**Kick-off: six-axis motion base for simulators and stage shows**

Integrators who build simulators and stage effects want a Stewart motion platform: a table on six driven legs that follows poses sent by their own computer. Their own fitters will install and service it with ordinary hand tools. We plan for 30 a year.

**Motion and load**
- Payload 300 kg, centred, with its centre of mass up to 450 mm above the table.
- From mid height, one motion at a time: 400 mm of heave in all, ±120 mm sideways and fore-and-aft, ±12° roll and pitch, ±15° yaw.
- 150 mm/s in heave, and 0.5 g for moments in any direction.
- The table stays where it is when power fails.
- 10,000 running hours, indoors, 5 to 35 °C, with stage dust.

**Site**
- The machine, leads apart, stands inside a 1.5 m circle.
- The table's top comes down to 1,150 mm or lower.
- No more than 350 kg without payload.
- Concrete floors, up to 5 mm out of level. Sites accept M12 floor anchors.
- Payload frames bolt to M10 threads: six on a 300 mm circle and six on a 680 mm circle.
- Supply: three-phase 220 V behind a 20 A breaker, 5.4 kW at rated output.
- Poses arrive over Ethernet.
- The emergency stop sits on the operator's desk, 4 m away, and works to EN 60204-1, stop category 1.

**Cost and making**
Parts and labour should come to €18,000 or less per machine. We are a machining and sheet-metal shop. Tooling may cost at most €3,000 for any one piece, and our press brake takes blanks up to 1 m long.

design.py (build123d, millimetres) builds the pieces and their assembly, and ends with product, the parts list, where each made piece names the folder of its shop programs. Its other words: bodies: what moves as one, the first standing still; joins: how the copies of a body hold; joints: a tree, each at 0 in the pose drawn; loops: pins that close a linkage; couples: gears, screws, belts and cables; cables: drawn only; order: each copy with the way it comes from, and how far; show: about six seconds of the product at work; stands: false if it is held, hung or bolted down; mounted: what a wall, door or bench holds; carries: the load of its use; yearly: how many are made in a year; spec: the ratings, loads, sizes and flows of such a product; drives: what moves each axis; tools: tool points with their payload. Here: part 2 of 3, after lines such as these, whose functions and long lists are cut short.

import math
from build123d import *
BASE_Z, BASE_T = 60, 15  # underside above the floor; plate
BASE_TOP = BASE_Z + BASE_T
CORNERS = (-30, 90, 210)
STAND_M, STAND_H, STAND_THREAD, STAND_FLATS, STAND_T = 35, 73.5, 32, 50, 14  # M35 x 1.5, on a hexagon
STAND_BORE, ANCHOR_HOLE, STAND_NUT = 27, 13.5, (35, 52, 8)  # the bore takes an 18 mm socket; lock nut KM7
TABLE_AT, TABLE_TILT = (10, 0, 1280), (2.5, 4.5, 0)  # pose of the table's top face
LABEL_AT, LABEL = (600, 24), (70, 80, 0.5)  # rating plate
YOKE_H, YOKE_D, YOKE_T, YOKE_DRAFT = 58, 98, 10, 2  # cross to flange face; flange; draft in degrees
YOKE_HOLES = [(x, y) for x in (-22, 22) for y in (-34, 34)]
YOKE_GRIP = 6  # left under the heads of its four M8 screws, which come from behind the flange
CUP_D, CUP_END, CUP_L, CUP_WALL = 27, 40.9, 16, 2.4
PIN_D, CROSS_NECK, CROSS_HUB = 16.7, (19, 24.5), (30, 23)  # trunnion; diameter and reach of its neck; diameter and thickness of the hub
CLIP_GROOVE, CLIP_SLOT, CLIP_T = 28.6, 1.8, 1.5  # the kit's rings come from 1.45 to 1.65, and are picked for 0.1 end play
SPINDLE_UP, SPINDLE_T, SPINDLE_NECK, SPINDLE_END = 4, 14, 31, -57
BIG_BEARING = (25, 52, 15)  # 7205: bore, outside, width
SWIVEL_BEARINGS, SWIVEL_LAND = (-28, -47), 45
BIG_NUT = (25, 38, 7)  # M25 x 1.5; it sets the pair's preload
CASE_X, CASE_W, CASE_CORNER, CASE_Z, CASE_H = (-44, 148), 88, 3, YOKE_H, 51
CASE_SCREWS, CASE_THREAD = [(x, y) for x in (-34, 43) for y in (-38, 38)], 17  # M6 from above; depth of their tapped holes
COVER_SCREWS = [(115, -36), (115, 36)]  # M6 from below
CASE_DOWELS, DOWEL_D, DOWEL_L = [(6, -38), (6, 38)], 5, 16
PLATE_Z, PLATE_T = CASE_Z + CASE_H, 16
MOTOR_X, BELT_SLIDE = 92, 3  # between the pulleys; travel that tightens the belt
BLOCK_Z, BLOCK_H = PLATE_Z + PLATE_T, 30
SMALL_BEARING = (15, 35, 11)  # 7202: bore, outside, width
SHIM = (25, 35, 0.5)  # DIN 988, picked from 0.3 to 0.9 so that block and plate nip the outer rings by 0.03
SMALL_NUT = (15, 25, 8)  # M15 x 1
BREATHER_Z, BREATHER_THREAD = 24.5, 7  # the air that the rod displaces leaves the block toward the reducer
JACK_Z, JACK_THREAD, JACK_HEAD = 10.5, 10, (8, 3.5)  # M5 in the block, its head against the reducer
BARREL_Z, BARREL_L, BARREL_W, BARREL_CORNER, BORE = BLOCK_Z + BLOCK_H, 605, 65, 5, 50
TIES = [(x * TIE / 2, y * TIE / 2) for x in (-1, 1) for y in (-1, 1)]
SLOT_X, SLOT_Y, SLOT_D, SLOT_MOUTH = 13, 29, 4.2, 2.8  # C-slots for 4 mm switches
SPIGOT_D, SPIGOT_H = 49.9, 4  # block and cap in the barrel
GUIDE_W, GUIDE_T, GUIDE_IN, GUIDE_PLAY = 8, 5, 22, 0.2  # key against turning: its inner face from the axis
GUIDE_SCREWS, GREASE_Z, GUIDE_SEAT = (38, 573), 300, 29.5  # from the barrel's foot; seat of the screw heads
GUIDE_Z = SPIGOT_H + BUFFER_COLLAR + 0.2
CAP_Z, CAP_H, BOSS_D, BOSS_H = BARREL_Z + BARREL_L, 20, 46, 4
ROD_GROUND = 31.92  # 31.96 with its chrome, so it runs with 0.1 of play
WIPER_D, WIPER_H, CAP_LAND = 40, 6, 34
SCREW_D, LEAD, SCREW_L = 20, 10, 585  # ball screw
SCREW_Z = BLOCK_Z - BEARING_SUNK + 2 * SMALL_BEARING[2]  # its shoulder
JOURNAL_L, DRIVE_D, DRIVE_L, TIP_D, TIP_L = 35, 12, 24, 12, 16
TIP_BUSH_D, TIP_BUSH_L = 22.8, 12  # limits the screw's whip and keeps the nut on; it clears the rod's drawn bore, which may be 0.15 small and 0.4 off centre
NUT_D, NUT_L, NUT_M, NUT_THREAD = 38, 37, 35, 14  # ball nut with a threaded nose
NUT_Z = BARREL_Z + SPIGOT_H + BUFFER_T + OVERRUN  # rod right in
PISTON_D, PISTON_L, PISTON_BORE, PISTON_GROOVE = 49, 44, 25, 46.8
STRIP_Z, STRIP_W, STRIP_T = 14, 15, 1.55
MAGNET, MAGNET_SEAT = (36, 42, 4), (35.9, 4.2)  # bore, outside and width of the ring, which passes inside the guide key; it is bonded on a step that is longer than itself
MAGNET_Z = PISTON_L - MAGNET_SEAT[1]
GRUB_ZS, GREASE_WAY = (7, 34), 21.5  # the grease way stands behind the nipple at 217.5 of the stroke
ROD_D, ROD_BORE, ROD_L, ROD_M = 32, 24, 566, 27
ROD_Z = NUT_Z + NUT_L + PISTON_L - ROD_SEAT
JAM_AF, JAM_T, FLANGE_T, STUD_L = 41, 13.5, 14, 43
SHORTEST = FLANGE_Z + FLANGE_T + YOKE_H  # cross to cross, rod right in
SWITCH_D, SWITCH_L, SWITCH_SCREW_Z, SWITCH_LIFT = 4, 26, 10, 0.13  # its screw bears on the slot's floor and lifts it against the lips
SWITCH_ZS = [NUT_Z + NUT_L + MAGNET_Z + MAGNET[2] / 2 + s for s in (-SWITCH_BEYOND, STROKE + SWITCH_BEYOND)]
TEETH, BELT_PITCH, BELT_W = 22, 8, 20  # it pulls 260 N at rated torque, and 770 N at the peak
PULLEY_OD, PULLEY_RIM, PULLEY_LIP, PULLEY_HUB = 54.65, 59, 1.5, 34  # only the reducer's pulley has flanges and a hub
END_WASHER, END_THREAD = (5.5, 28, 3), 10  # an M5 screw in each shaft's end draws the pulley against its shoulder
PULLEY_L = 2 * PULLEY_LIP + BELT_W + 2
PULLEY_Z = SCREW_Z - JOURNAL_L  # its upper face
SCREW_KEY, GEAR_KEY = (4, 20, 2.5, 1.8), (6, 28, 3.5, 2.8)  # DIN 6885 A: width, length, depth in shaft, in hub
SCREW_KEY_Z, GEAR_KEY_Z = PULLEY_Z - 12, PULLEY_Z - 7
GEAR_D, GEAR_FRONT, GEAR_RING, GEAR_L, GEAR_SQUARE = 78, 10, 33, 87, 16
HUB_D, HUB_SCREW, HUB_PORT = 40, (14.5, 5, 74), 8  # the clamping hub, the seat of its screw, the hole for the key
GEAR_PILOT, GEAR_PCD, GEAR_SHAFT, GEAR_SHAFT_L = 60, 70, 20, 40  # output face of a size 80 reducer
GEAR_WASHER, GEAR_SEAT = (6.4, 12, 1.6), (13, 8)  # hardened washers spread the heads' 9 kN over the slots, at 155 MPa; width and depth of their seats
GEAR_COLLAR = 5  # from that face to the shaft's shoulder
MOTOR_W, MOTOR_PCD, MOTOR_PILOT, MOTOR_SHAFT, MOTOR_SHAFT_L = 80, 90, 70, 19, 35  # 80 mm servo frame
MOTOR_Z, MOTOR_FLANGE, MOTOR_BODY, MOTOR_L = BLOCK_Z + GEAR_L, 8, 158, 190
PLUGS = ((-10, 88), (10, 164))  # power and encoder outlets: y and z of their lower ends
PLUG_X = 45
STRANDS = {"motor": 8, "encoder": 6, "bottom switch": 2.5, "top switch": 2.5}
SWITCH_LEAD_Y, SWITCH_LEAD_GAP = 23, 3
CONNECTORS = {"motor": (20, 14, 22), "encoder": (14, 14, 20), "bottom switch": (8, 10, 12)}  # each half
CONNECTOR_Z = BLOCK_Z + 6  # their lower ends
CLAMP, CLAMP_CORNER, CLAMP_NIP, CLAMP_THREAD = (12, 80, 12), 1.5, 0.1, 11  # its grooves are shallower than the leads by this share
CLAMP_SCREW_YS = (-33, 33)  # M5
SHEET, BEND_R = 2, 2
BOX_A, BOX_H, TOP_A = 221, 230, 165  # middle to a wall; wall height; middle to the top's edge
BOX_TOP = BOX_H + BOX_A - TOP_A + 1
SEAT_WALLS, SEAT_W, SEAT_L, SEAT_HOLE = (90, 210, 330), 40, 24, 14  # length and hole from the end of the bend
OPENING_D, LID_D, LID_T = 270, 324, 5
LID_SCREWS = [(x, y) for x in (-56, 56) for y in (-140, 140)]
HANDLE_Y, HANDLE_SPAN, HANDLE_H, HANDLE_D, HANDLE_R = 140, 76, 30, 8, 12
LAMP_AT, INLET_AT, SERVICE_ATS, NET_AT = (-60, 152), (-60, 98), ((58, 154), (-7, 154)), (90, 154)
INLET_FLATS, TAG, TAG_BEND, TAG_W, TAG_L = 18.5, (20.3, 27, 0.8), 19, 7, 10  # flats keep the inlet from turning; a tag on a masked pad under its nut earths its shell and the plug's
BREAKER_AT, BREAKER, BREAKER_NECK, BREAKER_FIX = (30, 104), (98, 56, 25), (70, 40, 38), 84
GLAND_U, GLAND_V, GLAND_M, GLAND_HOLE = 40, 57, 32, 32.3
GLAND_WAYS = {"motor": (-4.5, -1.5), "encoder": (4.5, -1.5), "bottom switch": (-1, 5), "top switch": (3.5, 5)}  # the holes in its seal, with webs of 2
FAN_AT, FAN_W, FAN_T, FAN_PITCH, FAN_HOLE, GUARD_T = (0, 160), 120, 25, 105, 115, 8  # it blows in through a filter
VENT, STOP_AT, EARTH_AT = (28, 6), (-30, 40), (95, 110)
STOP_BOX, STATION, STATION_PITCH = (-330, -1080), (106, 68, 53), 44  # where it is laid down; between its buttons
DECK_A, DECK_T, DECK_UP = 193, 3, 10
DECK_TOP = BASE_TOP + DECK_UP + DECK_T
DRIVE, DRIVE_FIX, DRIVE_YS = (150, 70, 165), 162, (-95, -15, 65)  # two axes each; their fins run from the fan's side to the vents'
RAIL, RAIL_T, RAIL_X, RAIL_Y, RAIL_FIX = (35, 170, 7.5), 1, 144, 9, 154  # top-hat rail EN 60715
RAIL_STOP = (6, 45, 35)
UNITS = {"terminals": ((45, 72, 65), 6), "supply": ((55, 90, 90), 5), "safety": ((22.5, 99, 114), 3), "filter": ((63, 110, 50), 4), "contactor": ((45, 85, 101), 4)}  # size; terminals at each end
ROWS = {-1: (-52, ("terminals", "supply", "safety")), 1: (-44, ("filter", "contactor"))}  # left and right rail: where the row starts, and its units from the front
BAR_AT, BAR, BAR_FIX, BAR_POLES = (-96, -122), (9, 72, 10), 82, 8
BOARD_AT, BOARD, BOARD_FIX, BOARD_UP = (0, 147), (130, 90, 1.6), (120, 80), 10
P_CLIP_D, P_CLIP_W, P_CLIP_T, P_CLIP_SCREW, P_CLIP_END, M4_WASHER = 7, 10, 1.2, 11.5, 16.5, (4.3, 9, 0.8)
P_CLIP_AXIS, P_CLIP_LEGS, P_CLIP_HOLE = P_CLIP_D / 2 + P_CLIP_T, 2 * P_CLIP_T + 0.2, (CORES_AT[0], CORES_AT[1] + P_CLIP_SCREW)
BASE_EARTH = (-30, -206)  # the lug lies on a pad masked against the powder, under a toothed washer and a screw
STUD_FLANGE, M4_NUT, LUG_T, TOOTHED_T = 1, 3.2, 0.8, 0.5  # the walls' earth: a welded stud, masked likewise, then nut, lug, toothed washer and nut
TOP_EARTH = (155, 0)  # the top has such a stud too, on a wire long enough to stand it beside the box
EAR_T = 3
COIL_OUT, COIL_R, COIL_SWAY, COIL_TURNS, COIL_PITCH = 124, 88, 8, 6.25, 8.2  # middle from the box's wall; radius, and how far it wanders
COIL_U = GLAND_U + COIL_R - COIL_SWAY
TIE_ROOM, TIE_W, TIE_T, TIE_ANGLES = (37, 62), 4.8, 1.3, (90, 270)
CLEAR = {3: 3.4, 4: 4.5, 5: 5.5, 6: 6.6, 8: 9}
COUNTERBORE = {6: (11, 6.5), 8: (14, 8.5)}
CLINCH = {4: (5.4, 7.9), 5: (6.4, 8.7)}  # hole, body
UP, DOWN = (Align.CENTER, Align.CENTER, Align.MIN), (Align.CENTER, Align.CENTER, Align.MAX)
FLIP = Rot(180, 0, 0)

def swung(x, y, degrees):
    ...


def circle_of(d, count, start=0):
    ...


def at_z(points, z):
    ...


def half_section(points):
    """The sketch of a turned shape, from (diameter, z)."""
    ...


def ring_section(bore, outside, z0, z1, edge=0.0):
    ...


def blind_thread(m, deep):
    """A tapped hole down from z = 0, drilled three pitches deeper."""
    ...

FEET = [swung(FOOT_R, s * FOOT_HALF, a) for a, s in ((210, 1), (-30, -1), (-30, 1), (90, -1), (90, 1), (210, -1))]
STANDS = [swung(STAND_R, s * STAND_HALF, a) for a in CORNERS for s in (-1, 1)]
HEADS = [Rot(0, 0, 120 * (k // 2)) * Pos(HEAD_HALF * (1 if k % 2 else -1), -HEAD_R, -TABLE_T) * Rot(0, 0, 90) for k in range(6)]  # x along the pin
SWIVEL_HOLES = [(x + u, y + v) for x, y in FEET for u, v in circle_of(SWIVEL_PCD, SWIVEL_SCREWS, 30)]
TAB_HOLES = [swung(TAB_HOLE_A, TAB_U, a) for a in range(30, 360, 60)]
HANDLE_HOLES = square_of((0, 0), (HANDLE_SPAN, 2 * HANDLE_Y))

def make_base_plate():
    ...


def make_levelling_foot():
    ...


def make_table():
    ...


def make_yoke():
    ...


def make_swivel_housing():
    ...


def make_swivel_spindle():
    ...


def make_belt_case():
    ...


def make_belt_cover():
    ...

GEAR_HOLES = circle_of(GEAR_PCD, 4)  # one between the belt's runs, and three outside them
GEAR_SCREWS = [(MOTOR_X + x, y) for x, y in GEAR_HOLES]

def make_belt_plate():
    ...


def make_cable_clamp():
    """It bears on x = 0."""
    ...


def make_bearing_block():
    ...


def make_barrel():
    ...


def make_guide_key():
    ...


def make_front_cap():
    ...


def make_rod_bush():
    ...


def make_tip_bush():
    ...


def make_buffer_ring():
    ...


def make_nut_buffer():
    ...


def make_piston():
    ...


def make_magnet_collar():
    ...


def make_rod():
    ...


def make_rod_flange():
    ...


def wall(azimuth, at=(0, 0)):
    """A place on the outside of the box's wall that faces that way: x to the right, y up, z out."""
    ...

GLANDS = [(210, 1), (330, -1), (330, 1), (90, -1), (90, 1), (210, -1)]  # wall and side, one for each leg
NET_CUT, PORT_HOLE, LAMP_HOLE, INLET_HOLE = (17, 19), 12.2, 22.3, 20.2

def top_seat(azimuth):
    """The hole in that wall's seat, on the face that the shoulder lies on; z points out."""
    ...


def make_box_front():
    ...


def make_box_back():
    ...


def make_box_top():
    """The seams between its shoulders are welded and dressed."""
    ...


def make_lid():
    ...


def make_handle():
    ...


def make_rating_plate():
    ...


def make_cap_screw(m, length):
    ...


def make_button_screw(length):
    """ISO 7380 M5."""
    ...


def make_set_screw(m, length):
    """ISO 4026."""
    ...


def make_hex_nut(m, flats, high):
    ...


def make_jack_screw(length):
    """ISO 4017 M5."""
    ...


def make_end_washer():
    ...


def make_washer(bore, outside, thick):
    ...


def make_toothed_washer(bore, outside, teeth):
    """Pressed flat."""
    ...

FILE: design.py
def make_p_clip():
    """The cores run along y; the screw stands at +x."""
    r, bend, lower, upper = (P_CLIP_D + P_CLIP_T) / 2, 1 + P_CLIP_T / 2, P_CLIP_T / 2, P_CLIP_LEGS - P_CLIP_T / 2  # to the middle of the band
    fall = math.degrees(math.asin((P_CLIP_AXIS - upper - bend) / (r + bend)))
    x = swung(r + bend, 0, fall)[0]
    with BuildPart() as clip:
        with BuildLine(Plane.XZ) as path:
            Line((P_CLIP_END, lower), (0, lower))
            CenterArc((0, P_CLIP_AXIS), r, -90, -270 - fall)
            CenterArc((x, upper + bend), bend, 180 - fall, 90 + fall)
            Line((x, upper), (P_CLIP_END, upper))
        with BuildSketch(Plane(origin=(P_CLIP_END, 0, lower), x_dir=(0, 1, 0), z_dir=(-1, 0, 0))):
            Rectangle(P_CLIP_W, P_CLIP_T)
        sweep(path=path.line)
        with Locations((P_CLIP_SCREW, 0)):
            Hole(2.2)
        fillet(clip.edges().filter_by(Axis.Z).group_by(Axis.X)[-1], 0.4 * P_CLIP_W)
    return clip.part


def make_weld_stud():
    """ISO 13918 PT M4 x 12."""
    with BuildPart() as stud:
        revolve(half_section([(0, 0), (5.5, 0), (5.5, STUD_FLANGE), (4, STUD_FLANGE), (4, 11.6), (3.2, 12), (0, 12)]), Axis.Z)
    return stud.part


def make_slotted_nut(m, outside, high):
    with BuildPart() as nut:
        revolve(half_section([(m, 0), (outside, 0), (outside, high - 2), (m + 6, high), (m, high)]), Axis.Z)
        with PolarLocations(outside / 2, 4):
            Box(4, 4, 2 * high, mode=Mode.SUBTRACT)
    return nut.part


def make_clinch_nut(m):
    with BuildPart() as nut:
        hole, body = CLINCH[m]
        revolve(half_section([(m, -0.9), (hole, -0.9), (hole, 0), (body, 0), (body, 2), (m, 2)]), Axis.Z)
    return nut.part


def make_standoff(m, flats, high, stud):
    with BuildPart() as post:
        with BuildSketch():
            RegularPolygon(flats / 2, 6, major_radius=False)
        extrude(amount=high)
        Cylinder(m / 2, stud, align=DOWN)
        with Locations((0, 0, high)):
            Cylinder(m / 2, stud, align=DOWN, mode=Mode.SUBTRACT)
    return post.part


def make_dowel():
    with BuildPart() as pin:
        Cylinder(DOWEL_D / 2, DOWEL_L, align=UP)
        chamfer(pin.edges().filter_by(GeomType.CIRCLE), 0.5)
    return pin.part


def ball_track(bore, outside, width, play=0.0):
    with BuildSketch(Plane.XZ) as track:
        with Locations(((bore + outside) / 4, width / 2)):
            RegularPolygon(0.15 * (outside - bore) + play, 8, major_radius=False, rotation=22.5)
    return track.sketch


def make_inner_ring(bore, outside, width):
    with BuildPart() as ring:
        revolve(ring_section(bore, bore + 0.32 * (outside - bore), 0, width, 0.5), Axis.Z)
        revolve(ball_track(bore, outside, width, 0.03), Axis.Z, mode=Mode.SUBTRACT)
    return ring.part


def make_outer_ring(bore, outside, width):
    """With the balls and seals, which lie a little below its faces."""
    gap, land = bore + 0.32 * (outside - bore) + 0.1, outside - 0.3 * (outside - bore)
    with BuildPart() as ring:
        revolve(half_section([(gap, 0.4), (land, 0.4), (land, 0), (outside - 1, 0), (outside, 0.5), (outside, width - 0.5), (outside - 1, width), (land, width), (land, width - 0.4), (gap, width - 0.4)]), Axis.Z)
        revolve(ball_track(bore, outside, width), Axis.Z)
    return ring.part


def make_cross():
    """Its trunnions lie along x and y."""
    neck, reach = CROSS_NECK
    tip = CUP_END - CUP_WALL - 0.05
    with BuildPart() as arm:
        revolve(half_section([(0, 0), (neck, 0), (neck, reach), (PIN_D, reach), (PIN_D, tip - 0.8), (PIN_D - 1.6, tip), (0, tip)]), Axis.Z)
    with BuildPart() as cross:
        Cylinder(CROSS_HUB[0] / 2, CROSS_HUB[1])
        fillet(cross.edges().filter_by(GeomType.CIRCLE), 4)
        with PolarLocations(0, 4):
            add(arm.part, rotation=(0, 90, 0))
    return cross.part


def make_needle_cup():
    """The cup with its needles; closed end on z = 0, open toward -z."""
    with BuildPart() as cup:
        revolve(half_section([(0, 0), (CUP_D - 1.2, 0), (CUP_D, -0.6), (CUP_D, 0.6 - CUP_L), (CUP_D - 1.2, -CUP_L), (PIN_D + 0.04, -CUP_L), (PIN_D + 0.04, -CUP_WALL), (0, -CUP_WALL)]), Axis.Z)
    return cup.part


def make_bore_circlip():
    with BuildPart() as clip:
        with BuildSketch():
            Circle(CLIP_GROOVE / 2)
            with Locations((0, -0.5)):
                Circle(CLIP_GROOVE / 2 - 2, mode=Mode.SUBTRACT)
            with Locations((-4.5, -10.6), (4.5, -10.6)):
                Circle(2.4)
                Circle(1, mode=Mode.SUBTRACT)
            Rectangle(4.4, CLIP_GROOVE, align=(Align.CENTER, Align.MAX), mode=Mode.SUBTRACT)
        extrude(amount=CLIP_T)
    return clip.part


def make_shaft_circlip():
    with BuildPart() as clip:
        with BuildSketch():
            with Locations((0, 0.35)):
                Circle(7.2)
            with Locations((-3.2, -6.6), (3.2, -6.6)):
                Circle(1.7)
                Circle(0.85, mode=Mode.SUBTRACT)
            Circle((TIP_D - 0.5) / 2, mode=Mode.SUBTRACT)
            Rectangle(3.3, TIP_D, align=(Align.CENTER, Align.MAX), mode=Mode.SUBTRACT)
        extrude(amount=1)
    return clip.part


def key_shape(key, shaft, z, high):
    """A parallel key, or its keyway, on the +x side of a shaft."""
    with BuildPart() as bar:
        with BuildSketch(Plane.YZ.offset(shaft / 2 - key[2])):
            with Locations((0, z)):
                SlotOverall(key[1], key[0], rotation=90)
        extrude(amount=high)
    return bar.part


def make_key(key):
    with BuildPart() as bar:
        with BuildSketch():
            SlotOverall(key[1], key[0])
        extrude(amount=key[0])
    return bar.part


def make_ball_screw():
    journal, end, groove = SMALL_BEARING[0], -JOURNAL_L - DRIVE_L, SCREW_L + TIP_BUSH_L
    with BuildPart() as screw:
        revolve(half_section([(0, end), (DRIVE_D - 1, end), (DRIVE_D, end + 0.5), (DRIVE_D, -JOURNAL_L), (journal - 1, -JOURNAL_L), (journal, 0.5 - JOURNAL_L), (journal, 0), (SCREW_D, 0), (SCREW_D, SCREW_L),
                              (TIP_D, SCREW_L), (TIP_D, groove), (TIP_D - 0.5, groove), (TIP_D - 0.5, groove + 1.1), (TIP_D, groove + 1.1), (TIP_D, SCREW_L + TIP_L - 0.5), (TIP_D - 1, SCREW_L + TIP_L), (0, SCREW_L + TIP_L)]), Axis.Z)
        add(key_shape(SCREW_KEY, DRIVE_D, SCREW_KEY_Z - SCREW_Z, 10), mode=Mode.SUBTRACT)
        with Locations(Pos(0, 0, end) * FLIP):
            add(blind_thread(5, END_THREAD), mode=Mode.SUBTRACT)
    return screw.part


def make_ball_nut():
    top = NUT_L + NUT_THREAD
    with BuildPart() as nut:
        revolve(half_section([(SCREW_D + 0.1, 0), (NUT_D - 1, 0), (NUT_D, 0.5), (NUT_D, NUT_L), (NUT_M, NUT_L), (NUT_M, top - 1), (NUT_M - 2, top), (SCREW_D + 0.1, top)]), Axis.Z)
    return nut.part


def make_guide_strip():
    """Tape round the piston, open at the guide key."""
    with BuildPart() as band:
        revolve(ring_section(PISTON_GROOVE, PISTON_GROOVE + 2 * STRIP_T, 0.1, STRIP_W - 0.1), Axis.Z)
        Box(GUIDE_W + 2, BORE, 2 * STRIP_W, align=(Align.CENTER, Align.MIN, Align.CENTER), mode=Mode.SUBTRACT)
    return band.part


def make_ring_magnet():
    with BuildPart() as ring:
        revolve(ring_section(*MAGNET[:2], 0, MAGNET[2], 0.3), Axis.Z)
    return ring.part


def make_wiper():
    with BuildPart() as wiper:
        revolve(half_section([(ROD_D + 2, 0), (WIPER_D - 0.8, 0), (WIPER_D, 0.4), (WIPER_D, WIPER_H), (ROD_D + 3.5, WIPER_H), (ROD_D + 1, WIPER_H + 2), (ROD_GROUND, WIPER_H + 2), (ROD_GROUND, WIPER_H + 1), (ROD_D + 2, WIPER_H - 2)]), Axis.Z)
    return wiper.part


def make_grease_nipple():
    with BuildPart() as nipple:
        revolve(half_section([(2, -5), (6, -5), (6, 0), (7, 0), (7, 1), (5, 1), (2, -0.5)]), Axis.Z)
    return nipple.part


def make_shim():
    with BuildPart() as shim:
        revolve(ring_section(SHIM[0], SHIM[1] - 0.1, 0, SHIM[2]), Axis.Z)
    return shim.part


def make_breather():
    with BuildPart() as breather:
        with BuildSketch():
            RegularPolygon(4, 6, major_radius=False)
        extrude(amount=3.5)
        revolve(half_section([(2.5, -5), (5, -5), (5, 3.5), (6.5, 3.5), (6.5, 4.5), (0, 4.5), (0, 2.5), (2.5, 2.5)]), Axis.Z)  # closed by a sintered disc
    return breather.part


def make_limit_switch():
    with BuildPart() as switch:
        Cylinder(SWITCH_D / 2, SWITCH_L)
        Box(SLOT_MOUTH - 0.3, 3.2, SWITCH_L, align=(Align.CENTER, Align.MAX, Align.CENTER))
        with Locations(Pos(0, 0, SWITCH_SCREW_Z) * Rot(90, 0, 0)):
            Hole(1)  # M2
    return switch.part


def make_pulley(bore, key, flanged):
    with BuildSketch() as groove:
        Polygon((0.3, 3), (-3.55, 2.55), (-3.55, -2.55), (0.3, -3), align=None)
        fillet(groove.vertices().sort_by(Axis.X)[:2], 2.5)
    with BuildPart() as pulley:
        with BuildSketch():
            Circle(PULLEY_OD / 2)
            with PolarLocations(PULLEY_OD / 2, TEETH):
                add(groove.sketch, mode=Mode.SUBTRACT)
        extrude(amount=PULLEY_L)
        if flanged:
            with Locations((0, 0, 0), (0, 0, PULLEY_L - PULLEY_LIP)):
                Cylinder(PULLEY_RIM / 2, PULLEY_LIP, align=UP)
            Cylinder(PULLEY_HUB / 2, BLOCK_Z - GEAR_COLLAR - PULLEY_Z, align=DOWN)
        Hole(bore / 2)
        Box(bore / 2 + key[3], key[0], 2 * PULLEY_L, align=(Align.MIN, Align.CENTER, Align.CENTER), mode=Mode.SUBTRACT)
        with Locations(Pos(0, 0, PULLEY_L / 2) * Rot(90, 0, 0)):
            Cylinder(2.5, PULLEY_OD, align=UP, mode=Mode.SUBTRACT)  # M5
    return pulley.part


def make_belt():
    r = TEETH * BELT_PITCH / (2 * math.pi)
    half = MOTOR_X + math.pi * r

    def spot(s, h):  # s along the pitch line, h outside it
        lower, s = divmod(s, half)
        x, y = (s, r + h) if s < MOTOR_X else (MOTOR_X + (r + h) * math.sin((s - MOTOR_X) / r), (r + h) * math.cos((s - MOTOR_X) / r))
        return (MOTOR_X - x, -y) if lower else (x, y)
    tooth = [(-2.7, -0.66), (-1.8, -3), (-0.8, -3.85), (0.8, -3.85), (1.8, -3), (2.7, -0.66)]
    with BuildPart() as belt:
        with BuildSketch():
            with Locations((MOTOR_X / 2, 0)):
                SlotCenterToCenter(MOTOR_X, 2 * (r + 1.55))
            Polygon(*[spot((k + 0.5) * BELT_PITCH + u, h) for k in range(round(2 * half / BELT_PITCH)) for u, h in tooth][::-1], align=None, mode=Mode.SUBTRACT)
        extrude(amount=BELT_W / 2, both=True)
    return belt.part


GEAR_BACK, GEAR_ROOT = GEAR_FRONT + GEAR_RING, 62  # end of the ring gear; its bore


def make_reducer_flange():
    with BuildPart() as flange:
        revolve(half_section([(GEAR_SHAFT + 0.06, -3), (GEAR_PILOT - 1, -3), (GEAR_PILOT, -2.5), (GEAR_PILOT, 0), (GEAR_D - 1, 0), (GEAR_D, 0.5), (GEAR_D, GEAR_FRONT), (GEAR_ROOT, GEAR_FRONT),
                              (GEAR_ROOT, 20), (GEAR_SHAFT + 0.06, 20)]), Axis.Z)
        with Locations(*GEAR_HOLES):
            Cylinder(3, GEAR_FRONT, align=UP, mode=Mode.SUBTRACT)
    return flange.part


def make_reducer_adapter():
    cone = GEAR_L - GEAR_SQUARE - 12
    with BuildPart() as adapter:
        with BuildSketch(Plane.XY.offset(cone)) as square:
            Rectangle(MOTOR_W, MOTOR_W)
            chamfer(square.vertices(), 4)
        extrude(amount=GEAR_L - cone)
        revolve(half_section([(0, GEAR_L), (110, GEAR_L), (110, GEAR_L - GEAR_SQUARE), (GEAR_D - 2, cone), (0, cone)]), Axis.Z, mode=Mode.INTERSECT)
        revolve(ring_section(20, GEAR_D, GEAR_BACK, GEAR_L - 4), Axis.Z)
        revolve(half_section([(0, GEAR_BACK), (20.06, GEAR_BACK), (20.06, 49), (HUB_D + 4, 49), (HUB_D + 4, GEAR_L - 4), (MOTOR_PILOT + 0.06, GEAR_L - 4), (MOTOR_PILOT + 0.06, GEAR_L), (0, GEAR_L)]), Axis.Z, mode=Mode.SUBTRACT)
        with Locations(*at_z(circle_of(MOTOR_PCD, 4, 45), GEAR_L)):
            Cylinder(3, 15, align=DOWN, mode=Mode.SUBTRACT)
        with Locations(Pos(HUB_SCREW) * Rot(-90, 0, 0)):
            Cylinder(HUB_PORT / 2, MOTOR_W, align=UP, mode=Mode.SUBTRACT)
    return adapter.part


def make_hub_plug():
    with BuildPart() as plug:
        revolve(half_section([(0, -5), (HUB_PORT - 1, -5), (HUB_PORT, -4.5), (HUB_PORT, 0), (HUB_PORT + 2, 0), (HUB_PORT + 1, 0.8), (0, 0.8)]), Axis.Z)
    return plug.part


def make_reducer_ring():
    with BuildPart() as ring:
        revolve(ring_section(GEAR_ROOT, GEAR_D, GEAR_FRONT, GEAR_BACK), Axis.Z)
    return ring.part


def make_reducer_output():
    with BuildPart() as carrier:
        revolve(half_section([(0, -GEAR_SHAFT_L), (GEAR_SHAFT - 1, -GEAR_SHAFT_L), (GEAR_SHAFT, 0.5 - GEAR_SHAFT_L), (GEAR_SHAFT, -GEAR_COLLAR), (GEAR_SHAFT + 6, -GEAR_COLLAR),
                              (GEAR_SHAFT + 6, -3.05), (GEAR_SHAFT, -3.05), (GEAR_SHAFT, 20.05), (56, 20.05), (56, 27), (0, 27)]), Axis.Z)
        with Locations(*at_z(circle_of(45, 3), 27)):
            Cylinder(7.3, 14, align=UP)  # planets
        add(key_shape(GEAR_KEY, GEAR_SHAFT, GEAR_KEY_Z - BLOCK_Z, 10), mode=Mode.SUBTRACT)
        with Locations(Pos(0, 0, -GEAR_SHAFT_L) * FLIP):
            add(blind_thread(5, END_THREAD), mode=Mode.SUBTRACT)
    return carrier.part


def make_reducer_input():
    """Sun wheel, and the slit hub that clamps the motor's shaft."""
    top, floor = GEAR_L - 8, GEAR_L - MOTOR_SHAFT_L - 1
    with BuildPart() as sun:
        revolve(half_section([(0, 28), (30, 28), (30, GEAR_BACK - 0.05), (20, GEAR_BACK - 0.05), (20, 49.05), (HUB_D, 49.05), (HUB_D, top), (MOTOR_SHAFT + 1, top), (MOTOR_SHAFT, top - 0.5), (MOTOR_SHAFT, floor), (0, floor)]), Axis.Z)
        with Locations((0, 0, floor)):
            Box(HUB_D, 1.5, top, align=(Align.MIN, Align.CENTER, Align.MIN), mode=Mode.SUBTRACT)
        with Locations(Pos(HUB_SCREW) * Rot(-90, 0, 0)):
            Cylinder(3.7, HUB_D, align=UP, mode=Mode.SUBTRACT)
            Cylinder(CLEAR[4] / 2, HUB_SCREW[1], align=DOWN, mode=Mode.SUBTRACT)
            Cylinder(2, HUB_D, align=DOWN, mode=Mode.SUBTRACT)
    return sun.part


def make_motor_flange():
    with BuildPart() as flange:
        with BuildSketch() as square:
            Rectangle(MOTOR_W, MOTOR_W)
            chamfer(square.vertices(), 4)
        extrude(amount=MOTOR_FLANGE)
        Cylinder(MOTOR_PILOT / 2, 3, align=DOWN)
        Hole(MOTOR_SHAFT / 2 + 0.03)
        with Locations(*circle_of(MOTOR_PCD, 4, 45)):
            Hole(CLEAR[6] / 2)
    return flange.part


def make_motor_stator():
    """Stator, brake housing and encoder cap, with the two cable outlets."""
    w = MOTOR_W - 3
    with BuildPart() as motor:
        with BuildSketch(Plane.XY.offset(MOTOR_FLANGE)) as frame:
            Rectangle(w, w)
            chamfer(frame.vertices(), 14)
            with Locations(*circle_of(MOTOR_PCD + 3, 4, 45)):
                Circle(8, mode=Mode.SUBTRACT)  # flutes for the key
        extrude(amount=MOTOR_BODY - MOTOR_FLANGE)
        with BuildSketch(Plane.XY.offset(MOTOR_BODY)):
            RegularPolygon(w / 2 - 2, 8, major_radius=False, rotation=22.5)
        extrude(amount=MOTOR_L - MOTOR_BODY)
        chamfer(motor.edges().group_by(Axis.Z)[-1], 1.5)
        with BuildSketch(Plane.XY.offset(112)):  # seam of the brake housing
            Rectangle(MOTOR_W, MOTOR_W)
            offset(frame.sketch_local, -0.6, kind=Kind.INTERSECTION, mode=Mode.SUBTRACT)
        extrude(amount=0.8, mode=Mode.SUBTRACT)
        with Locations((0, 0, MOTOR_L)):
            Cylinder(15, 0.4, align=DOWN, mode=Mode.SUBTRACT)  # seat of the label
        with Locations(*[(w / 2, y, MOTOR_FLANGE + 32) for y in (-9, 9)]):
            Box(2.4, 10, 48)  # ribs
        with Locations(*[(PLUG_X - 2, y, z) for y, z in PLUGS]):
            Box(16, 18, 20, align=UP)
        revolve(half_section([(0, MOTOR_FLANGE), (46, MOTOR_FLANGE), (46, 104), (MOTOR_SHAFT + 0.06, 104), (MOTOR_SHAFT + 0.06, 118), (30, 118), (30, 134), (60, 134), (60, 142), (12, 142), (12, 164),
                              (44, 164), (44, 180), (0, 180)]), Axis.Z, mode=Mode.SUBTRACT)
    return motor.part


def make_motor_rotor():
    """Shaft, magnet core, brake disc and encoder disc."""
    d = MOTOR_SHAFT
    with BuildPart() as rotor:
        revolve(half_section([(0, -MOTOR_SHAFT_L), (d - 1, -MOTOR_SHAFT_L), (d, 0.5 - MOTOR_SHAFT_L), (d, MOTOR_FLANGE + 0.05), (26, MOTOR_FLANGE + 0.05), (26, 18), (44, 18), (44, 96), (26, 96), (26, 103.95), (d, 103.95),
                              (d, 134.5), (56, 134.5), (56, 141.5), (9, 141.5), (9, 170), (36, 170), (36, 172), (0, 172)]), Axis.Z)
    return rotor.part


def lead_holes(name):
    with BuildPart() as holes:
        with Locations(*[(0, y) for y in ((-SWITCH_LEAD_GAP / 2, SWITCH_LEAD_GAP / 2) if "switch" in name else (0,))]):
            Cylinder(STRANDS[name] / 2 + 0.1, 2 * CONNECTORS[name][2])
    return holes.part


def make_lead_socket(name):
    """The upper half of a connector: a shroud round the plug's nose."""
    deep, wide, long = CONNECTORS[name]
    with BuildPart() as socket:
        Box(deep, wide, long, align=UP)
        chamfer(socket.edges().filter_by(Axis.Z).group_by(Axis.X)[0], 0.8)  # the key
        Box(deep - 1.8, wide - 1.8, long / 3, align=UP, mode=Mode.SUBTRACT)
        add(lead_holes(name), mode=Mode.SUBTRACT)
    return socket.part


def make_lead_plug(name):
    deep, wide, long = CONNECTORS[name]
    with BuildPart() as plug:
        Box(deep, wide, long, align=DOWN)
        Box(deep - 1.9, wide - 1.9, long / 3, align=UP)
        with Locations((deep / 2, 0, 0)):
            Box(1.5, wide / 3, long, align=(Align.MIN, Align.CENTER, Align.CENTER))  # the latch
        add(lead_holes(name), mode=Mode.SUBTRACT)
    return plug.part


def make_foot_plug():
    with BuildPart() as plug:
        top, grip = BASE_TOP - STAND_H, STAND_BORE + 0.2
        revolve(half_section([(0, 0), (STAND_BORE - 3, 0), (STAND_BORE - 3, -9), (STAND_BORE - 1, -9), (grip, -8), (grip, 0), (STAND_M - 2, 0), (STAND_M - 2, top), (0, top)]), Axis.Z)
    return plug.part


def make_rail():
    wide, length, high = RAIL
    with BuildPart() as rail:
        with BuildSketch(Plane.XZ):
            web = wide / 2 - 4
            Polygon((0, 0), (web, 0), (web, high - RAIL_T), (wide / 2, high - RAIL_T), (wide / 2, high), (web - RAIL_T, high), (web - RAIL_T, RAIL_T), (0, RAIL_T), align=None)
            mirror(about=Plane.YZ)
        extrude(amount=length / 2, both=True)
        with GridLocations(1, RAIL_FIX, 1, 2):
            Hole(CLEAR[4] / 2)
    return rail.part


def make_rail_unit(size, poles=0):
    """It clips on a rail that runs along x under z = 0, and has a row of screw terminals at each end of its top."""
    w, length, high = size
    with BuildPart() as unit:
        Box(w, length, high - 8, align=UP)
        Box(w, length - 24, high, align=UP)
        with BuildSketch(Plane.YZ):  # the two catches
            edge = RAIL[0] / 2
            Polygon((edge + 0.05, 0), (edge + 0.05, -RAIL_T), (edge - 0.6, -RAIL_T), (edge + 0.4, -4), (edge + 1.6, -4), (edge + 1.6, 0), align=None)
            mirror(about=Plane.YZ)
        extrude(amount=w / 2, both=True)
        if poles:
            with Locations((0, 0, high - 8)), GridLocations(w / poles, length - 12, poles, 2):
                Cylinder(2.8, 2, align=UP)
    return unit.part


def make_earth_bar():
    with BuildPart() as bar:
        Box(*BAR, align=UP)
        Box(BAR[0], BAR_FIX + 10, EAR_T, align=UP)
        with Locations((0, -BAR_FIX / 2), (0, BAR_FIX / 2)):
            Hole(CLEAR[4] / 2)
        with Locations((0, 0, BAR[2])), GridLocations(1, BAR[1] / BAR_POLES, 1, BAR_POLES):
            Cylinder(2.8, 2, align=UP)
    return bar.part


AXIS_PORTS = {"motor": (62, -17), "encoder": (62, 17), "inputs": (38, -17)}  # at each end of a drive
DRIVE_PORTS = {"mains": (-38, 17), "24 V": (-14, -17), "STO": (-14, 17), "bus in": (14, -17), "bus out": (14, 17)}
PORT_H = 10


def make_servo_drive():
    length, w, high = DRIVE
    with BuildPart() as drive:
        Box(*DRIVE, align=UP)
        Box(DRIVE_FIX + 10, 14, EAR_T, align=UP)
        with Locations(*[(0, w / 2, z) for z in range(15, 150, 12)]):
            Box(length, 36, 8, mode=Mode.SUBTRACT)  # heat sink
        with Locations(*at_z([*DRIVE_PORTS.values(), *[(s * x, y) for x, y in AXIS_PORTS.values() for s in (-1, 1)]], high)):
            Box(19, 19, PORT_H, align=UP)
        with Locations((38, -17, high)):
            Box(20, 12, 1, mode=Mode.SUBTRACT)  # display
        with GridLocations(DRIVE_FIX, 1, 2, 1):
            Hole(CLEAR[4] / 2)
    return drive.part


LEVER_AT, LEVER = (2, -8), (32, 14)


def make_breaker():
    with BuildPart() as breaker:
        Box(*BREAKER[:2], BREAKER[2] - 8, align=UP)
        Box(BREAKER[0] - 10, *BREAKER[1:], align=UP)
        chamfer(breaker.edges().group_by(Axis.Z)[-1], 1)
        with Locations((0, 12, BREAKER[2])):
            Box(BREAKER[0], 0.8, 1, mode=Mode.SUBTRACT)
        Box(*BREAKER_NECK, align=DOWN)
        add(make_breaker_lever(), mode=Mode.SUBTRACT)
        with GridLocations(BREAKER_FIX, 1, 2, 1):
            Cylinder(2, 10, align=UP, mode=Mode.SUBTRACT)
    return breaker.part


def make_breaker_lever():
    with BuildPart() as lever:
        with Locations((*LEVER_AT, BREAKER[2] - 2)):
            Box(*LEVER, 11, align=UP)
            fillet(lever.edges().group_by(Axis.Z)[-1], 3)
            Box(LEVER[0] + 4, LEVER[1] + 4, 4, align=DOWN)
    return lever.part


def make_panel_unit(thread, collar, front, behind, bore=0):
    """The body of a lamp, button or socket that a nut holds in a round hole; the panel's face is z = 0."""
    with BuildPart() as body:
        revolve(half_section([(0, -behind), (thread - 1, -behind), (thread, 0.5 - behind), (thread, front), (0, front)]), Axis.Z)
        Cylinder(collar / 2, 3, align=UP)
        if bore:
            with Locations((0, 0, front)):
                Cylinder(bore / 2, front - 1, align=DOWN, mode=Mode.SUBTRACT)
    return body.part


def make_mains_inlet():
    with BuildPart() as inlet:
        add(make_panel_unit(20, 25, 13, 16, 16))
        with GridLocations(INLET_FLATS + 2, 1, 2, 1):
            Box(2, 20, 16, align=DOWN, mode=Mode.SUBTRACT)
    return inlet.part


def make_lamp_lens():
    with BuildPart() as lens:
        with Locations((0, 0, 3)):
            Cylinder(13.5, 9, align=UP)
        fillet(lens.edges().group_by(Axis.Z)[-1], 3.6)
    return lens.part


def make_round_plug(thread, front, length):
    """A cable plug screwed on a panel socket, with its cord grip."""
    with BuildPart() as plug:
        revolve(half_section([(thread, 4), (thread + 4, 4), (thread + 4, front + 4), (thread + 1, front + 4), (thread + 1, length - 11), (0.7 * thread, length - 8), (0.7 * thread, length), (0, length), (0, front), (thread, front)]), Axis.Z)
        with Locations((0, 0, length - 3.5)):
            Box(thread + 1, 5, 5)
    return plug.part


def make_network_socket():
    with BuildPart() as socket:
        Box(NET_CUT[0] + 5, NET_CUT[1] + 5, 2, align=UP)
        Box(NET_CUT[0] - 0.4, NET_CUT[1] - 0.4, 30, align=DOWN)
        with BuildSketch(Plane.XZ):  # the two catches
            barb = NET_CUT[0] / 2 + 0.5
            Polygon((-barb, -SHEET), (1.5 - barb, -8), (barb - 1.5, -8), (barb, -SHEET), align=None)
        extrude(amount=3, both=True)
        with Locations((0, 0, 2)):
            Box(11.8, 8.2, 14, align=DOWN, mode=Mode.SUBTRACT)  # RJ45
        with Locations((0, 0.4, -2)):
            Box(11.8, 9, 10, align=DOWN, mode=Mode.SUBTRACT)  # behind the ledge that the latch catches on
    return socket.part


def make_network_plug():
    with BuildPart() as plug:
        with BuildSketch(Plane.YZ):  # the body, and its latch, which springs from the nose
            Polygon((-4.05, -12), (4.05, -12), (4.05, -5), (4.6, -2.5), (4.6, -2), (4.05, -2), (4.05, 7), (3.35, 7), (3.35, -10.5), (2, -10.5), (2, 8.5), (4.05, 8.5), (4.05, 10), (-4.05, 10), align=None)
        extrude(amount=5.85, both=True)
        with Locations((0, 0, 10)):
            Cone(4, 3, 12, align=UP)
    return plug.part


def make_fan():
    with BuildPart() as fan:
        with BuildSketch():
            RectangleRounded(FAN_W, FAN_W, 5)
            Circle(FAN_W / 2 - 2, mode=Mode.SUBTRACT)
            with GridLocations(FAN_PITCH, FAN_PITCH, 2, 2):
                Circle(2.15, mode=Mode.SUBTRACT)
        extrude(amount=FAN_T)
        Cylinder(21, FAN_T - 1, align=UP)
        with Locations((0, 0, 1.5)):
            Box(FAN_W - 2, 4, 3)
            Box(4, FAN_W - 2, 3)
        with Locations(*[Rot(0, 0, 360 * k / 7) * Pos(37, 0, 14) * Rot(40, 0, 0) for k in range(7)]):
            Box(36, 24, 1.2)
    return fan.part


def make_fan_guard():
    """The grille; the filter mat lies in its hollow back."""
    with BuildPart() as guard:
        with BuildSketch():
            RectangleRounded(FAN_W + 4, FAN_W + 4, 6)
            with GridLocations(FAN_PITCH, FAN_PITCH, 2, 2):
                Circle(CLEAR[4] / 2, mode=Mode.SUBTRACT)
        extrude(amount=GUARD_T)
        Cylinder(FAN_HOLE / 2, GUARD_T - 2, align=UP, mode=Mode.SUBTRACT)
        with BuildSketch():
            with GridLocations(1, 8, 1, 14):
                Rectangle(FAN_HOLE, 6)
            Circle(FAN_HOLE / 2 - 1, mode=Mode.INTERSECT)
        extrude(amount=GUARD_T, mode=Mode.SUBTRACT)
    return guard.part


def make_cable_gland():
    """Body and dome nut, tightened. Its seal has a hole for each of a leg's four leads."""
    with BuildPart() as gland:
        revolve(half_section([(0, -9), (GLAND_M - 1.4, -9), (GLAND_M, -8.3), (GLAND_M, 0), (35, 0), (35, 1), (33, 1), (33, 22), (34.6, 22), (34.6, 26), (31, 32), (24, 35), (0, 35)]), Axis.Z)
        for z, high in ((1, 7.4), (9.4, 13)):
            with BuildSketch(Plane.XY.offset(z)):
                RegularPolygon(18, 6, major_radius=False)
            extrude(amount=high)
        Cylinder(12.5, 44, mode=Mode.SUBTRACT)  # up to the seal
        for name, at in GLAND_WAYS.items():
            with Locations(at):
                Hole(STRANDS[name] / 2)
    return gland.part


def make_cable_tie():
    """Drawn round the turns of a coil, which run along y."""
    w, h = TIE_ROOM
    with BuildPart() as tie:
        with BuildSketch(Plane.XZ):
            RectangleRounded(w + 2 * TIE_T, h + 2 * TIE_T, 4 + TIE_T)
            RectangleRounded(w, h, 4, mode=Mode.SUBTRACT)
        extrude(amount=TIE_W / 2, both=True)
        with Locations((8, 0, h / 2)):
            Box(8, 7.9, 5.6, align=UP)
    return tie.part


def make_ring_terminal():
    with BuildPart() as lug:
        with BuildSketch():
            Circle(4.25)
            Rectangle(12, 5, align=(Align.MIN, Align.CENTER))
            Circle(2.15, mode=Mode.SUBTRACT)
        extrude(amount=LUG_T)
        with Locations(Pos(9, 0, 2.6) * Rot(0, 90, 0)):
            Cylinder(2.5, 11, align=UP)
    return lug.part


def make_stop_station():
    with BuildPart() as station:
        with BuildSketch():
            RectangleRounded(*STATION[:2], 6)
        extrude(amount=STATION[2])
        fillet(station.edges().group_by(Axis.Z)[-1], 3)
        with Locations(Pos(STATION[0] / 2, 0, 14) * Rot(0, 90, 0)):
            Cylinder(9, 18, align=UP)  # cable gland
    return station.part


def make_stop_head():
    with BuildPart() as head:
        revolve(half_section([(0, 0), (29.5, 0), (29.5, 11), (22, 11), (22, 20), (40, 24), (40, 34), (30, 38), (0, 39)]), Axis.Z)
    return head.part


def make_reset_button():
    with BuildPart() as button:
        revolve(half_section([(0, 0), (29.5, 0), (29.5, 10), (27.5, 12), (24, 12), (24, 11), (0, 11)]), Axis.Z)
    return button.part


# ================================================================ where everything stands
LEGS = range(6)
TABLE = Pos(TABLE_AT) * Rot(*TABLE_TILT)
BOX = Pos(0, 0, BASE_TOP)


def place(origin, x, z):
    return Plane(origin, x_dir=x, z_dir=z).location


def point(where, *at):
    return (where * Pos(*at)).position if at else where.position


def way(where, x, y, z):
    return point(where, x, y, z) - where.position

class Leg:
    """The places of one leg's parts in the pose of the table."""

    def __init__(self, k):
        up, hand = Vector(0, 0, 1), 1 if k % 2 else -1
        low, table_yoke = Vector(*FEET[k], BASE_TOP + SPINDLE_UP + YOKE_H), TABLE * HEADS[k] * Pos(0, 0, -YOKE_H) * FLIP
        z = (table_yoke.position - low).normalized()
        x = Vector(*swung(hand, 0, GLANDS[k][0])).cross(z).normalized()  # the motor stands away from the neighbouring foot
        y = z.cross(x)
        low_pin, top_pin = y.cross(up).normalized(), way(table_yoke, 1, 0, 0)
        rod_pin = top_pin.cross(z).normalized()
        self.out = (table_yoke.position - low).length - SHORTEST  # how far the rod is out
        normal = rod_pin.cross(top_pin)
        self.bent = z.get_signed_angle(normal, rod_pin), normal.get_signed_angle(way(TABLE, 0, 0, 1), top_pin)  # the upper joint's two angles from straight
        self.barrel = place(low, x, z)
        self.tube = self.barrel * Rot(0, 0, 90 - 90 * hand)  # the guide key's side faces outward
        self.slide = self.tube * Pos(0, 0, self.out)
        self.piston = self.slide * Pos(0, 0, NUT_Z + NUT_L)
        self.gear = self.barrel * Pos(MOTOR_X, 0, BLOCK_Z)
        self.motor = self.barrel * Pos(MOTOR_X, 0, MOTOR_Z)
        self.shafts = [self.barrel, self.barrel * Pos(MOTOR_X, 0, 0) * Rot(0, 0, 180 / TEETH)]
        self.pulleys = [shaft * Pos(0, 0, PULLEY_Z) * FLIP for shaft in self.shafts]
        self.housing = Pos(*FEET[k], BASE_TOP)
        self.spindle = place(self.housing.position, low_pin, up)
        self.yokes = [place(low, low_pin, up), place(low, y, -z), place(table_yoke.position, rod_pin, z), table_yoke]  # from the base up
        self.flange = self.yokes[2] * Pos(0, 0, -YOKE_H - FLANGE_T)
        self.crosses = [place(low, y, y.cross(low_pin)), place(table_yoke.position, rod_pin, normal)]
        self.eyes = [yoke * Rot(0, a, 0) for yoke in self.yokes for a in (90, -90)]
        self.jack = self.barrel * Pos(0, 0, BLOCK_Z + JACK_Z) * Rot(0, 90, 0)
        self.clamp = self.barrel * Pos(CASE_X[1], 0, PLATE_Z + PLATE_T / 2)
        lead_ys = [y for y, _ in PLUGS] + [-hand * (SWITCH_LEAD_Y + s * SWITCH_LEAD_GAP / 2) for s in (1, -1)]
        self.leads = {name: (CASE_X[1] + d * (1 - CLAMP_NIP) / 2, y) for (name, d), y in zip(STRANDS.items(), lead_ys)}  # where each runs down through the clamp
        self.connectors = {name: self.barrel * Pos(self.leads[name][0], y, CONNECTOR_Z + CONNECTORS[name][2]) for name, y in zip(CONNECTORS, lead_ys[:2] + [-hand * SWITCH_LEAD_Y])}
        self.key_screws = [self.tube * Pos(0, GUIDE_SEAT, BARREL_Z + z) * Rot(-90, 0, 0) for z in GUIDE_SCREWS]
        self.hub_screw = self.gear * Pos(HUB_SCREW) * Rot(-90, 0, 0)
        self.switches = [self.tube * Pos(s * SLOT_X, -SLOT_Y - SWITCH_LIFT, z) for s, z in zip((-1, 1), SWITCH_ZS)]


legs = [Leg(k) for k in LEGS]
front = {name: BOX * wall(270, at) for name, at in (("lamp", LAMP_AT), ("inlet", INLET_AT), ("net", NET_AT), ("breaker", BREAKER_AT))}
service_ports, stop_port, fan_seat = [BOX * wall(270, at) for at in SERVICE_ATS], BOX * wall(150, STOP_AT), BOX * wall(30, FAN_AT)
glands = [BOX * wall(a, (s * GLAND_U, GLAND_V)) for a, s in GLANDS]
coils = [Pos(*swung(BOX_A + COIL_OUT, s * COIL_U, a), BASE_TOP) * Rot(0, 0, a) for a, s in GLANDS]  # x away from the box
BEHIND = Pos(0, 0, -SHEET) * FLIP  # the inside of a wall
deck = lambda at, z=0: Pos(*at, DECK_TOP + z)
station = Pos(STOP_BOX) * Rot(0, 0, 90)
earth_studs = [BOX * wall(90, EARTH_AT) * BEHIND * Rot(0, 0, -90), BOX * Pos(*TOP_EARTH, BOX_TOP - SHEET) * FLIP * Rot(0, 0, 90)]
lugs = [BOX * Pos(BASE_EARTH) * Rot(0, 0, 180)] + [stud * Pos(0, 0, STUD_FLANGE + M4_NUT) for stud in earth_studs]
inlet_tag, board_seat = front["inlet"] * BEHIND * Rot(0, 0, 90), deck(BOARD_AT, BOARD_UP) * Rot(0, 0, 180)
top_seats = [BOX * top_seat(a) for a in SEAT_WALLS]
units, rail_stops = {}, []  # y away from the box's middle
for side, (start, names) in ROWS.items():
    on_rail = lambda y: deck((side * RAIL_X, y), RAIL[2]) * Rot(0, 0, -90 * side)
    rail_stops.append(on_rail(start - RAIL_STOP[0] / 2))
    for name in names:
        width = UNITS[name][0][0]
        units[name], start = on_rail(start + width / 2), start + width
    rail_stops.append(on_rail(start + RAIL_STOP[0] / 2))

if __name__ == "__main__":
    screw = {size: make_cap_screw(*size) for size in ((3, 6), (4, 8), (4, 10), (4, 12), (4, 16), (4, 40), (5, 10), (5, 12), (5, 20), (6, 18), (6, 20), (6, 30), (6, 55), (8, 16), (8, 25), (8, 30), (8, 55))}
    yoke, cross, cup, clip, switch_screw = make_yoke(), make_cross(), make_needle_cup(), make_bore_circlip(), make_set_screw(2, 5)
    housing, spindle, big_nut, small_nut = make_swivel_housing(), make_swivel_spindle(), make_slotted_nut(*BIG_NUT), make_slotted_nut(*SMALL_NUT)
    big_inner, big_outer, small_inner, small_outer = [make(*size) for size in (BIG_BEARING, SMALL_BEARING) for make in (make_inner_ring, make_outer_ring)]
    case, cover, plate, block, barrel, guide, cap = make_belt_case(), make_belt_cover(), make_belt_plate(), make_bearing_block(), make_barrel(), make_guide_key(), make_front_cap()
    bush, tip_bush, top_buffer, nut_buffer, piston, rod, flange = make_rod_bush(), make_tip_bush(), make_buffer_ring(), make_nut_buffer(), make_piston(), make_rod(), make_rod_flange()
    ball_screw, ball_nut, tip_clip, strip, magnet = make_ball_screw(), make_ball_nut(), make_shaft_circlip(), make_guide_strip(), make_ring_magnet()
    wiper, nipple, switch, dowel, grub, jam_nut = make_wiper(), make_grease_nipple(), make_limit_switch(), make_dowel(), make_set_screw(5, 6), make_hex_nut(ROD_M, JAM_AF, JAM_T)
    screw_pulley, gear_pulley, screw_key, gear_key, belt = make_pulley(DRIVE_D, SCREW_KEY, False), make_pulley(GEAR_SHAFT, GEAR_KEY, True), make_key(SCREW_KEY), make_key(GEAR_KEY), make_belt()
    gear_flange, gear_ring, gear_adapter, gear_output, gear_input = make_reducer_flange(), make_reducer_ring(), make_reducer_adapter(), make_reducer_output(), make_reducer_input()
    motor_flange, stator, rotor, hub_plug, tie = make_motor_flange(), make_motor_stator(), make_motor_rotor(), make_hub_plug(), make_cable_tie()
    foot, foot_nut, foot_plug, drive, handle, gland = make_levelling_foot(), make_slotted_nut(*STAND_NUT), make_foot_plug(), make_servo_drive(), make_handle(), make_cable_gland()
    tab_nut, lid_nut, deck_post, board_post, m4_nut = make_clinch_nut(5), make_clinch_nut(4), make_standoff(5, 8, DECK_UP, 8), make_standoff(3, 5.5, BOARD_UP, 6), make_hex_nut(4, 7, M4_NUT)
    port_nut, service_socket, lug, toothed_washer = make_hex_nut(12, 15, 2.5), make_panel_unit(12, 15, 6, 12, 9), make_ring_terminal(), make_toothed_washer(4.3, 8, 8)
    jack_screw, jack_nut, end_washer, clamp, rail, rail_stop = make_jack_screw(25), make_hex_nut(5, 8, 2.5), make_end_washer(), make_cable_clamp(), make_rail(), make_rail_unit(RAIL_STOP)
    sockets, plugs = [{name: make(name) for name in CONNECTORS} for make in (make_lead_socket, make_lead_plug)]
    shim, breather, gland_nut = make_shim(), make_breather(), make_hex_nut(GLAND_M, 41, 7)
    collar, gear_washer, top_screw, stud = make_magnet_collar(), make_washer(*GEAR_WASHER), make_button_screw(10), make_weld_stud()
    assembly = Compound(children=[
        Pos(0, 0, BASE_Z) * make_base_plate(),  # Base plate-1
        *[Pos(p) * foot for p in STANDS],  # Levelling foot
        *[Pos(*p, BASE_Z) * FLIP * foot_nut for p in STANDS],  # Foot nut
        *[Pos(*p, STAND_H) * foot_plug for p in STANDS],  # Foot plug
        Rot(0, 0, CORNERS[0]) * Pos(*LABEL_AT, BASE_TOP) * make_rating_plate(),  # Rating plate-1
        TABLE * make_table(),  # Table-1
        *[leg.housing * housing for leg in legs],  # Swivel housing
        *[Pos(*p, BASE_TOP) * screw[8, 25] for p in SWIVEL_HOLES],  # Swivel screw
        *[leg.spindle * spindle for leg in legs],  # Swivel spindle
        *[leg.housing * Pos(0, 0, z) * big_outer for leg in legs for z in SWIVEL_BEARINGS],  # Swivel bearing outer ring
        *[leg.housing * Pos(0, 0, z) * big_inner for leg in legs for z in SWIVEL_BEARINGS],  # Swivel bearing inner ring
        *[leg.spindle * Pos(0, 0, SWIVEL_BEARINGS[1] - BIG_NUT[2]) * big_nut for leg in legs],  # Swivel lock nut
        *[at * yoke for leg in legs for at in leg.yokes],  # Yoke
        *[at * Pos(*p, -YOKE_H - YOKE_GRIP) * FLIP * screw[8, 16] for leg in legs for at in leg.yokes for p in YOKE_HOLES],  # Yoke screw
        *[at * cross for leg in legs for at in leg.crosses],  # Cross
        *[eye * Pos(0, 0, CUP_END) * cup for leg in legs for eye in leg.eyes],  # Needle cup
        *[eye * Pos(0, 0, CUP_END) * clip for leg in legs for eye in leg.eyes],  # Cup circlip
        *[leg.barrel * Pos(0, 0, CASE_Z) * case for leg in legs],  # Belt case
        *[leg.barrel * Pos(0, 0, CASE_Z) * cover for leg in legs],  # Belt cover
        *[leg.barrel * Pos(*p, CASE_Z + COUNTERBORE[6][1]) * FLIP * screw[6, 55] for leg in legs for p in COVER_SCREWS],  # Cover screw
        *[leg.barrel * Pos(*p, BLOCK_Z) * screw[6, 30] for leg in legs for p in CASE_SCREWS],  # Case screw
        *[leg.barrel * Pos(*p, PLATE_Z - DOWEL_L / 2) * dowel for leg in legs for p in CASE_DOWELS],  # Case dowel
        *[leg.barrel * Pos(0, 0, PLATE_Z) * plate for leg in legs],  # Belt plate
        *[leg.barrel * Pos(0, 0, BLOCK_Z) * block for leg in legs],  # Bearing block
        *[leg.barrel * Pos(*p, PLATE_Z + COUNTERBORE[8][1]) * FLIP * screw[8, 55] for leg in legs for p in TIES],  # Block screw
        *[leg.barrel * Pos(BARREL_W / 2, 0, BLOCK_Z + BREATHER_Z) * Rot(0, 90, 0) * breather for leg in legs],  # Breather
        *[leg.jack * Pos(0, 0, MOTOR_X - GEAR_D / 2 - JACK_HEAD[1]) * jack_screw for leg in legs],  # Jack screw
        *[leg.jack * Pos(0, 0, BARREL_W / 2) * jack_nut for leg in legs],  # Jack nut
        *[leg.barrel * Pos(0, 0, SCREW_Z) * shim for leg in legs],  # Bearing shim
        *[leg.barrel * Pos(0, 0, SCREW_Z - n * SMALL_BEARING[2]) * small_outer for leg in legs for n in (1, 2)],  # Screw bearing outer ring
        *[leg.barrel * Pos(0, 0, SCREW_Z - n * SMALL_BEARING[2]) * small_inner for leg in legs for n in (1, 2)],  # Screw bearing inner ring
        *[leg.barrel * Pos(0, 0, SCREW_Z - 2 * SMALL_BEARING[2] - SMALL_NUT[2]) * small_nut for leg in legs],  # Screw lock nut
        *[leg.barrel * Pos(0, 0, SCREW_Z) * ball_screw for leg in legs],  # Ball screw
        *[leg.slide * Pos(0, 0, NUT_Z) * ball_nut for leg in legs],  # Ball nut
        *[leg.barrel * Pos(0, 0, SCREW_Z + SCREW_L) * tip_bush for leg in legs],  # Tip bush
        *[leg.barrel * Pos(0, 0, SCREW_Z + SCREW_L + TIP_BUSH_L) * tip_clip for leg in legs],  # Tip circlip
        *[leg.piston * piston for leg in legs],  # Piston
        *[leg.piston * Pos(0, 0, STRIP_Z) * strip for leg in legs],  # Guide strip
        *[leg.piston * Pos(0, 0, MAGNET_Z) * magnet for leg in legs],  # Ring magnet
        *[leg.piston * Pos(0, 0, PISTON_L) * collar for leg in legs],  # Magnet collar
        *[leg.piston * Pos(0, -d / 2 - 6, z) * Rot(90, 0, 0) * grub for leg in legs for d, z in zip((NUT_M, ROD_D), GRUB_ZS)],  # Piston set screw
        *[leg.slide * Pos(0, 0, ROD_Z) * rod for leg in legs],  # Rod
        *[leg.slide * Pos(0, 0, ROD_Z + ROD_L) * jam_nut for leg in legs],  # Rod lock nut
        *[leg.flange * flange for leg in legs],  # Rod flange
        *[leg.tube * Pos(0, 0, BARREL_Z) * barrel for leg in legs],  # Barrel
        *[leg.tube * Pos(0, GUIDE_IN + GUIDE_T / 2, BARREL_Z + GUIDE_Z) * guide for leg in legs],  # Guide key
        *[at * screw[3, 6] for leg in legs for at in leg.key_screws],  # Guide key screw
        *[leg.tube * Pos(0, BARREL_W / 2, BARREL_Z + GREASE_Z) * Rot(-90, 0, 0) * nipple for leg in legs],  # Grease nipple
        *[at * switch for leg in legs for at in leg.switches],  # Limit switch
        *[at * Pos(0, SLOT_D / 2 + SWITCH_LIFT - 5.14, SWITCH_SCREW_Z) * Rot(90, 0, 0) * switch_screw for leg in legs for at in leg.switches],  # Switch screw
        *[leg.barrel * Pos(0, 0, BARREL_Z + SPIGOT_H) * nut_buffer for leg in legs],  # Nut buffer
        *[leg.barrel * Pos(0, 0, CAP_Z - SPIGOT_H) * FLIP * top_buffer for leg in legs],  # Buffer ring
        *[leg.barrel * Pos(0, 0, CAP_Z) * cap for leg in legs],  # Front cap
        *[leg.barrel * Pos(0, 0, CAP_Z - SPIGOT_H) * bush for leg in legs],  # Rod bush
        *[leg.barrel * Pos(0, 0, CAP_Z + CAP_H + BOSS_H - WIPER_H) * wiper for leg in legs],  # Wiper
        *[leg.barrel * Pos(*p, CAP_Z + CAP_H - COUNTERBORE[8][1]) * screw[8, 30] for leg in legs for p in TIES],  # Cap screw
        *[leg.pulleys[0] * screw_pulley for leg in legs],  # Screw pulley
        *[leg.pulleys[1] * gear_pulley for leg in legs],  # Reducer pulley
        *[at * Pos(0, -d / 2 - 6, PULLEY_L / 2) * Rot(90, 0, 0) * grub for leg in legs for at, d in zip(leg.pulleys, (DRIVE_D, GEAR_SHAFT))],  # Pulley set screw
        *[at * Pos(0, 0, PULLEY_L) * end_washer for leg in legs for at in leg.pulleys],  # Pulley washer
        *[at * Pos(0, 0, PULLEY_L + END_WASHER[2]) * screw[5, 12] for leg in legs for at in leg.pulleys],  # Pulley screw
        *[leg.shafts[0] * Pos(DRIVE_D / 2 - SCREW_KEY[2], 0, SCREW_KEY_Z) * Rot(0, 90, 0) * screw_key for leg in legs],  # Screw key
        *[leg.shafts[1] * Pos(GEAR_SHAFT / 2 - GEAR_KEY[2], 0, GEAR_KEY_Z) * Rot(0, 90, 0) * gear_key for leg in legs],  # Reducer key
        *[leg.barrel * Pos(0, 0, PULLEY_Z - PULLEY_L / 2) * belt for leg in legs],  # Timing belt
        *[leg.gear * gear_flange for leg in legs],  # Reducer flange
        *[leg.gear * gear_adapter for leg in legs],  # Reducer adapter
        *[leg.gear * gear_ring for leg in legs],  # Reducer ring gear
        *[leg.shafts[1] * Pos(0, 0, BLOCK_Z) * gear_output for leg in legs],  # Reducer output
        *[leg.gear * gear_input for leg in legs],  # Reducer input
        *[leg.hub_screw * screw[4, 16] for leg in legs],  # Hub screw
        *[leg.hub_screw * Pos(0, 0, MOTOR_W / 2 - HUB_SCREW[1]) * hub_plug for leg in legs],  # Hub plug
        *[leg.barrel * Pos(*p, PLATE_Z + GEAR_SEAT[1]) * FLIP * gear_washer for leg in legs for p in GEAR_SCREWS],  # Reducer washer
        *[leg.barrel * Pos(*p, PLATE_Z + GEAR_SEAT[1] - GEAR_WASHER[2]) * FLIP * screw[6, 18] for leg in legs for p in GEAR_SCREWS],  # Reducer screw
        *[leg.motor * motor_flange for leg in legs],  # Motor flange
        *[leg.motor * stator for leg in legs],  # Motor stator
        *[leg.motor * rotor for leg in legs],  # Motor rotor
        *[leg.motor * Pos(*p, MOTOR_FLANGE) * screw[6, 20] for leg in legs for p in circle_of(MOTOR_PCD, 4, 45)],  # Motor screw
        *[leg.clamp * Pos(0, 0, -CLAMP[2] / 2) * clamp for leg in legs],  # Cable clamp
        *[leg.clamp * Pos(CLAMP[0], y, 0) * Rot(0, 90, 0) * screw[5, 20] for leg in legs for y in CLAMP_SCREW_YS],  # Clamp screw
        *[leg.connectors["motor"] * sockets["motor"] for leg in legs],  # Power socket
        *[leg.connectors["motor"] * plugs["motor"] for leg in legs],  # Power plug
        *[leg.connectors["encoder"] * sockets["encoder"] for leg in legs],  # Encoder socket
        *[leg.connectors["encoder"] * plugs["encoder"] for leg in legs],  # Encoder plug
        *[leg.connectors["bottom switch"] * sockets["bottom switch"] for leg in legs],  # Limit socket
        *[leg.connectors["bottom switch"] * plugs["bottom switch"] for leg in legs],  # Limit plug
        BOX * make_box_front(),  # Box front-1
        BOX * make_box_back(),  # Box back-1
        BOX * make_box_top(),  # Box top-1
        *[at * BEHIND * tab_nut for at in top_seats],  # Tab clinch nut
        *[at * Pos(0, 0, SHEET) * top_screw for at in top_seats],  # Top screw
        *[BOX * Pos(*p, SHEET) * screw[5, 12] for p in TAB_HOLES],  # Box screw
        *[BOX * Pos(*p, BOX_TOP - SHEET) * FLIP * lid_nut for p in LID_SCREWS],  # Lid clinch nut
        BOX * Pos(0, 0, BOX_TOP) * make_lid(),  # Lid-1
        *[BOX * Pos(*p, BOX_TOP + LID_T) * screw[4, 10] for p in LID_SCREWS],  # Lid screw
        *[BOX * Pos(0, s * HANDLE_Y, BOX_TOP + LID_T) * handle for s in (-1, 1)],  # Handle
        *[BOX * Pos(*p, BOX_TOP) * FLIP * screw[4, 12] for p in HANDLE_HOLES],  # Handle screw
        *[at * gland for at in glands],  # Cable gland
        *[at * BEHIND * gland_nut for at in glands],  # Gland nut
        *[at * Rot(0, 0, a) * Pos(COIL_R, 0, TIE_T + TIE_ROOM[1] / 2) * tie for at in coils for a in TIE_ANGLES],  # Cable tie
        front["lamp"] * make_panel_unit(22, 29, 3, 42),  # Lamp body-1
        front["lamp"] * make_lamp_lens(),  # Lamp lens-1
        front["lamp"] * BEHIND * make_hex_nut(22, 26, 4),  # Lamp nut-1
        front["inlet"] * make_mains_inlet(),  # Mains inlet-1
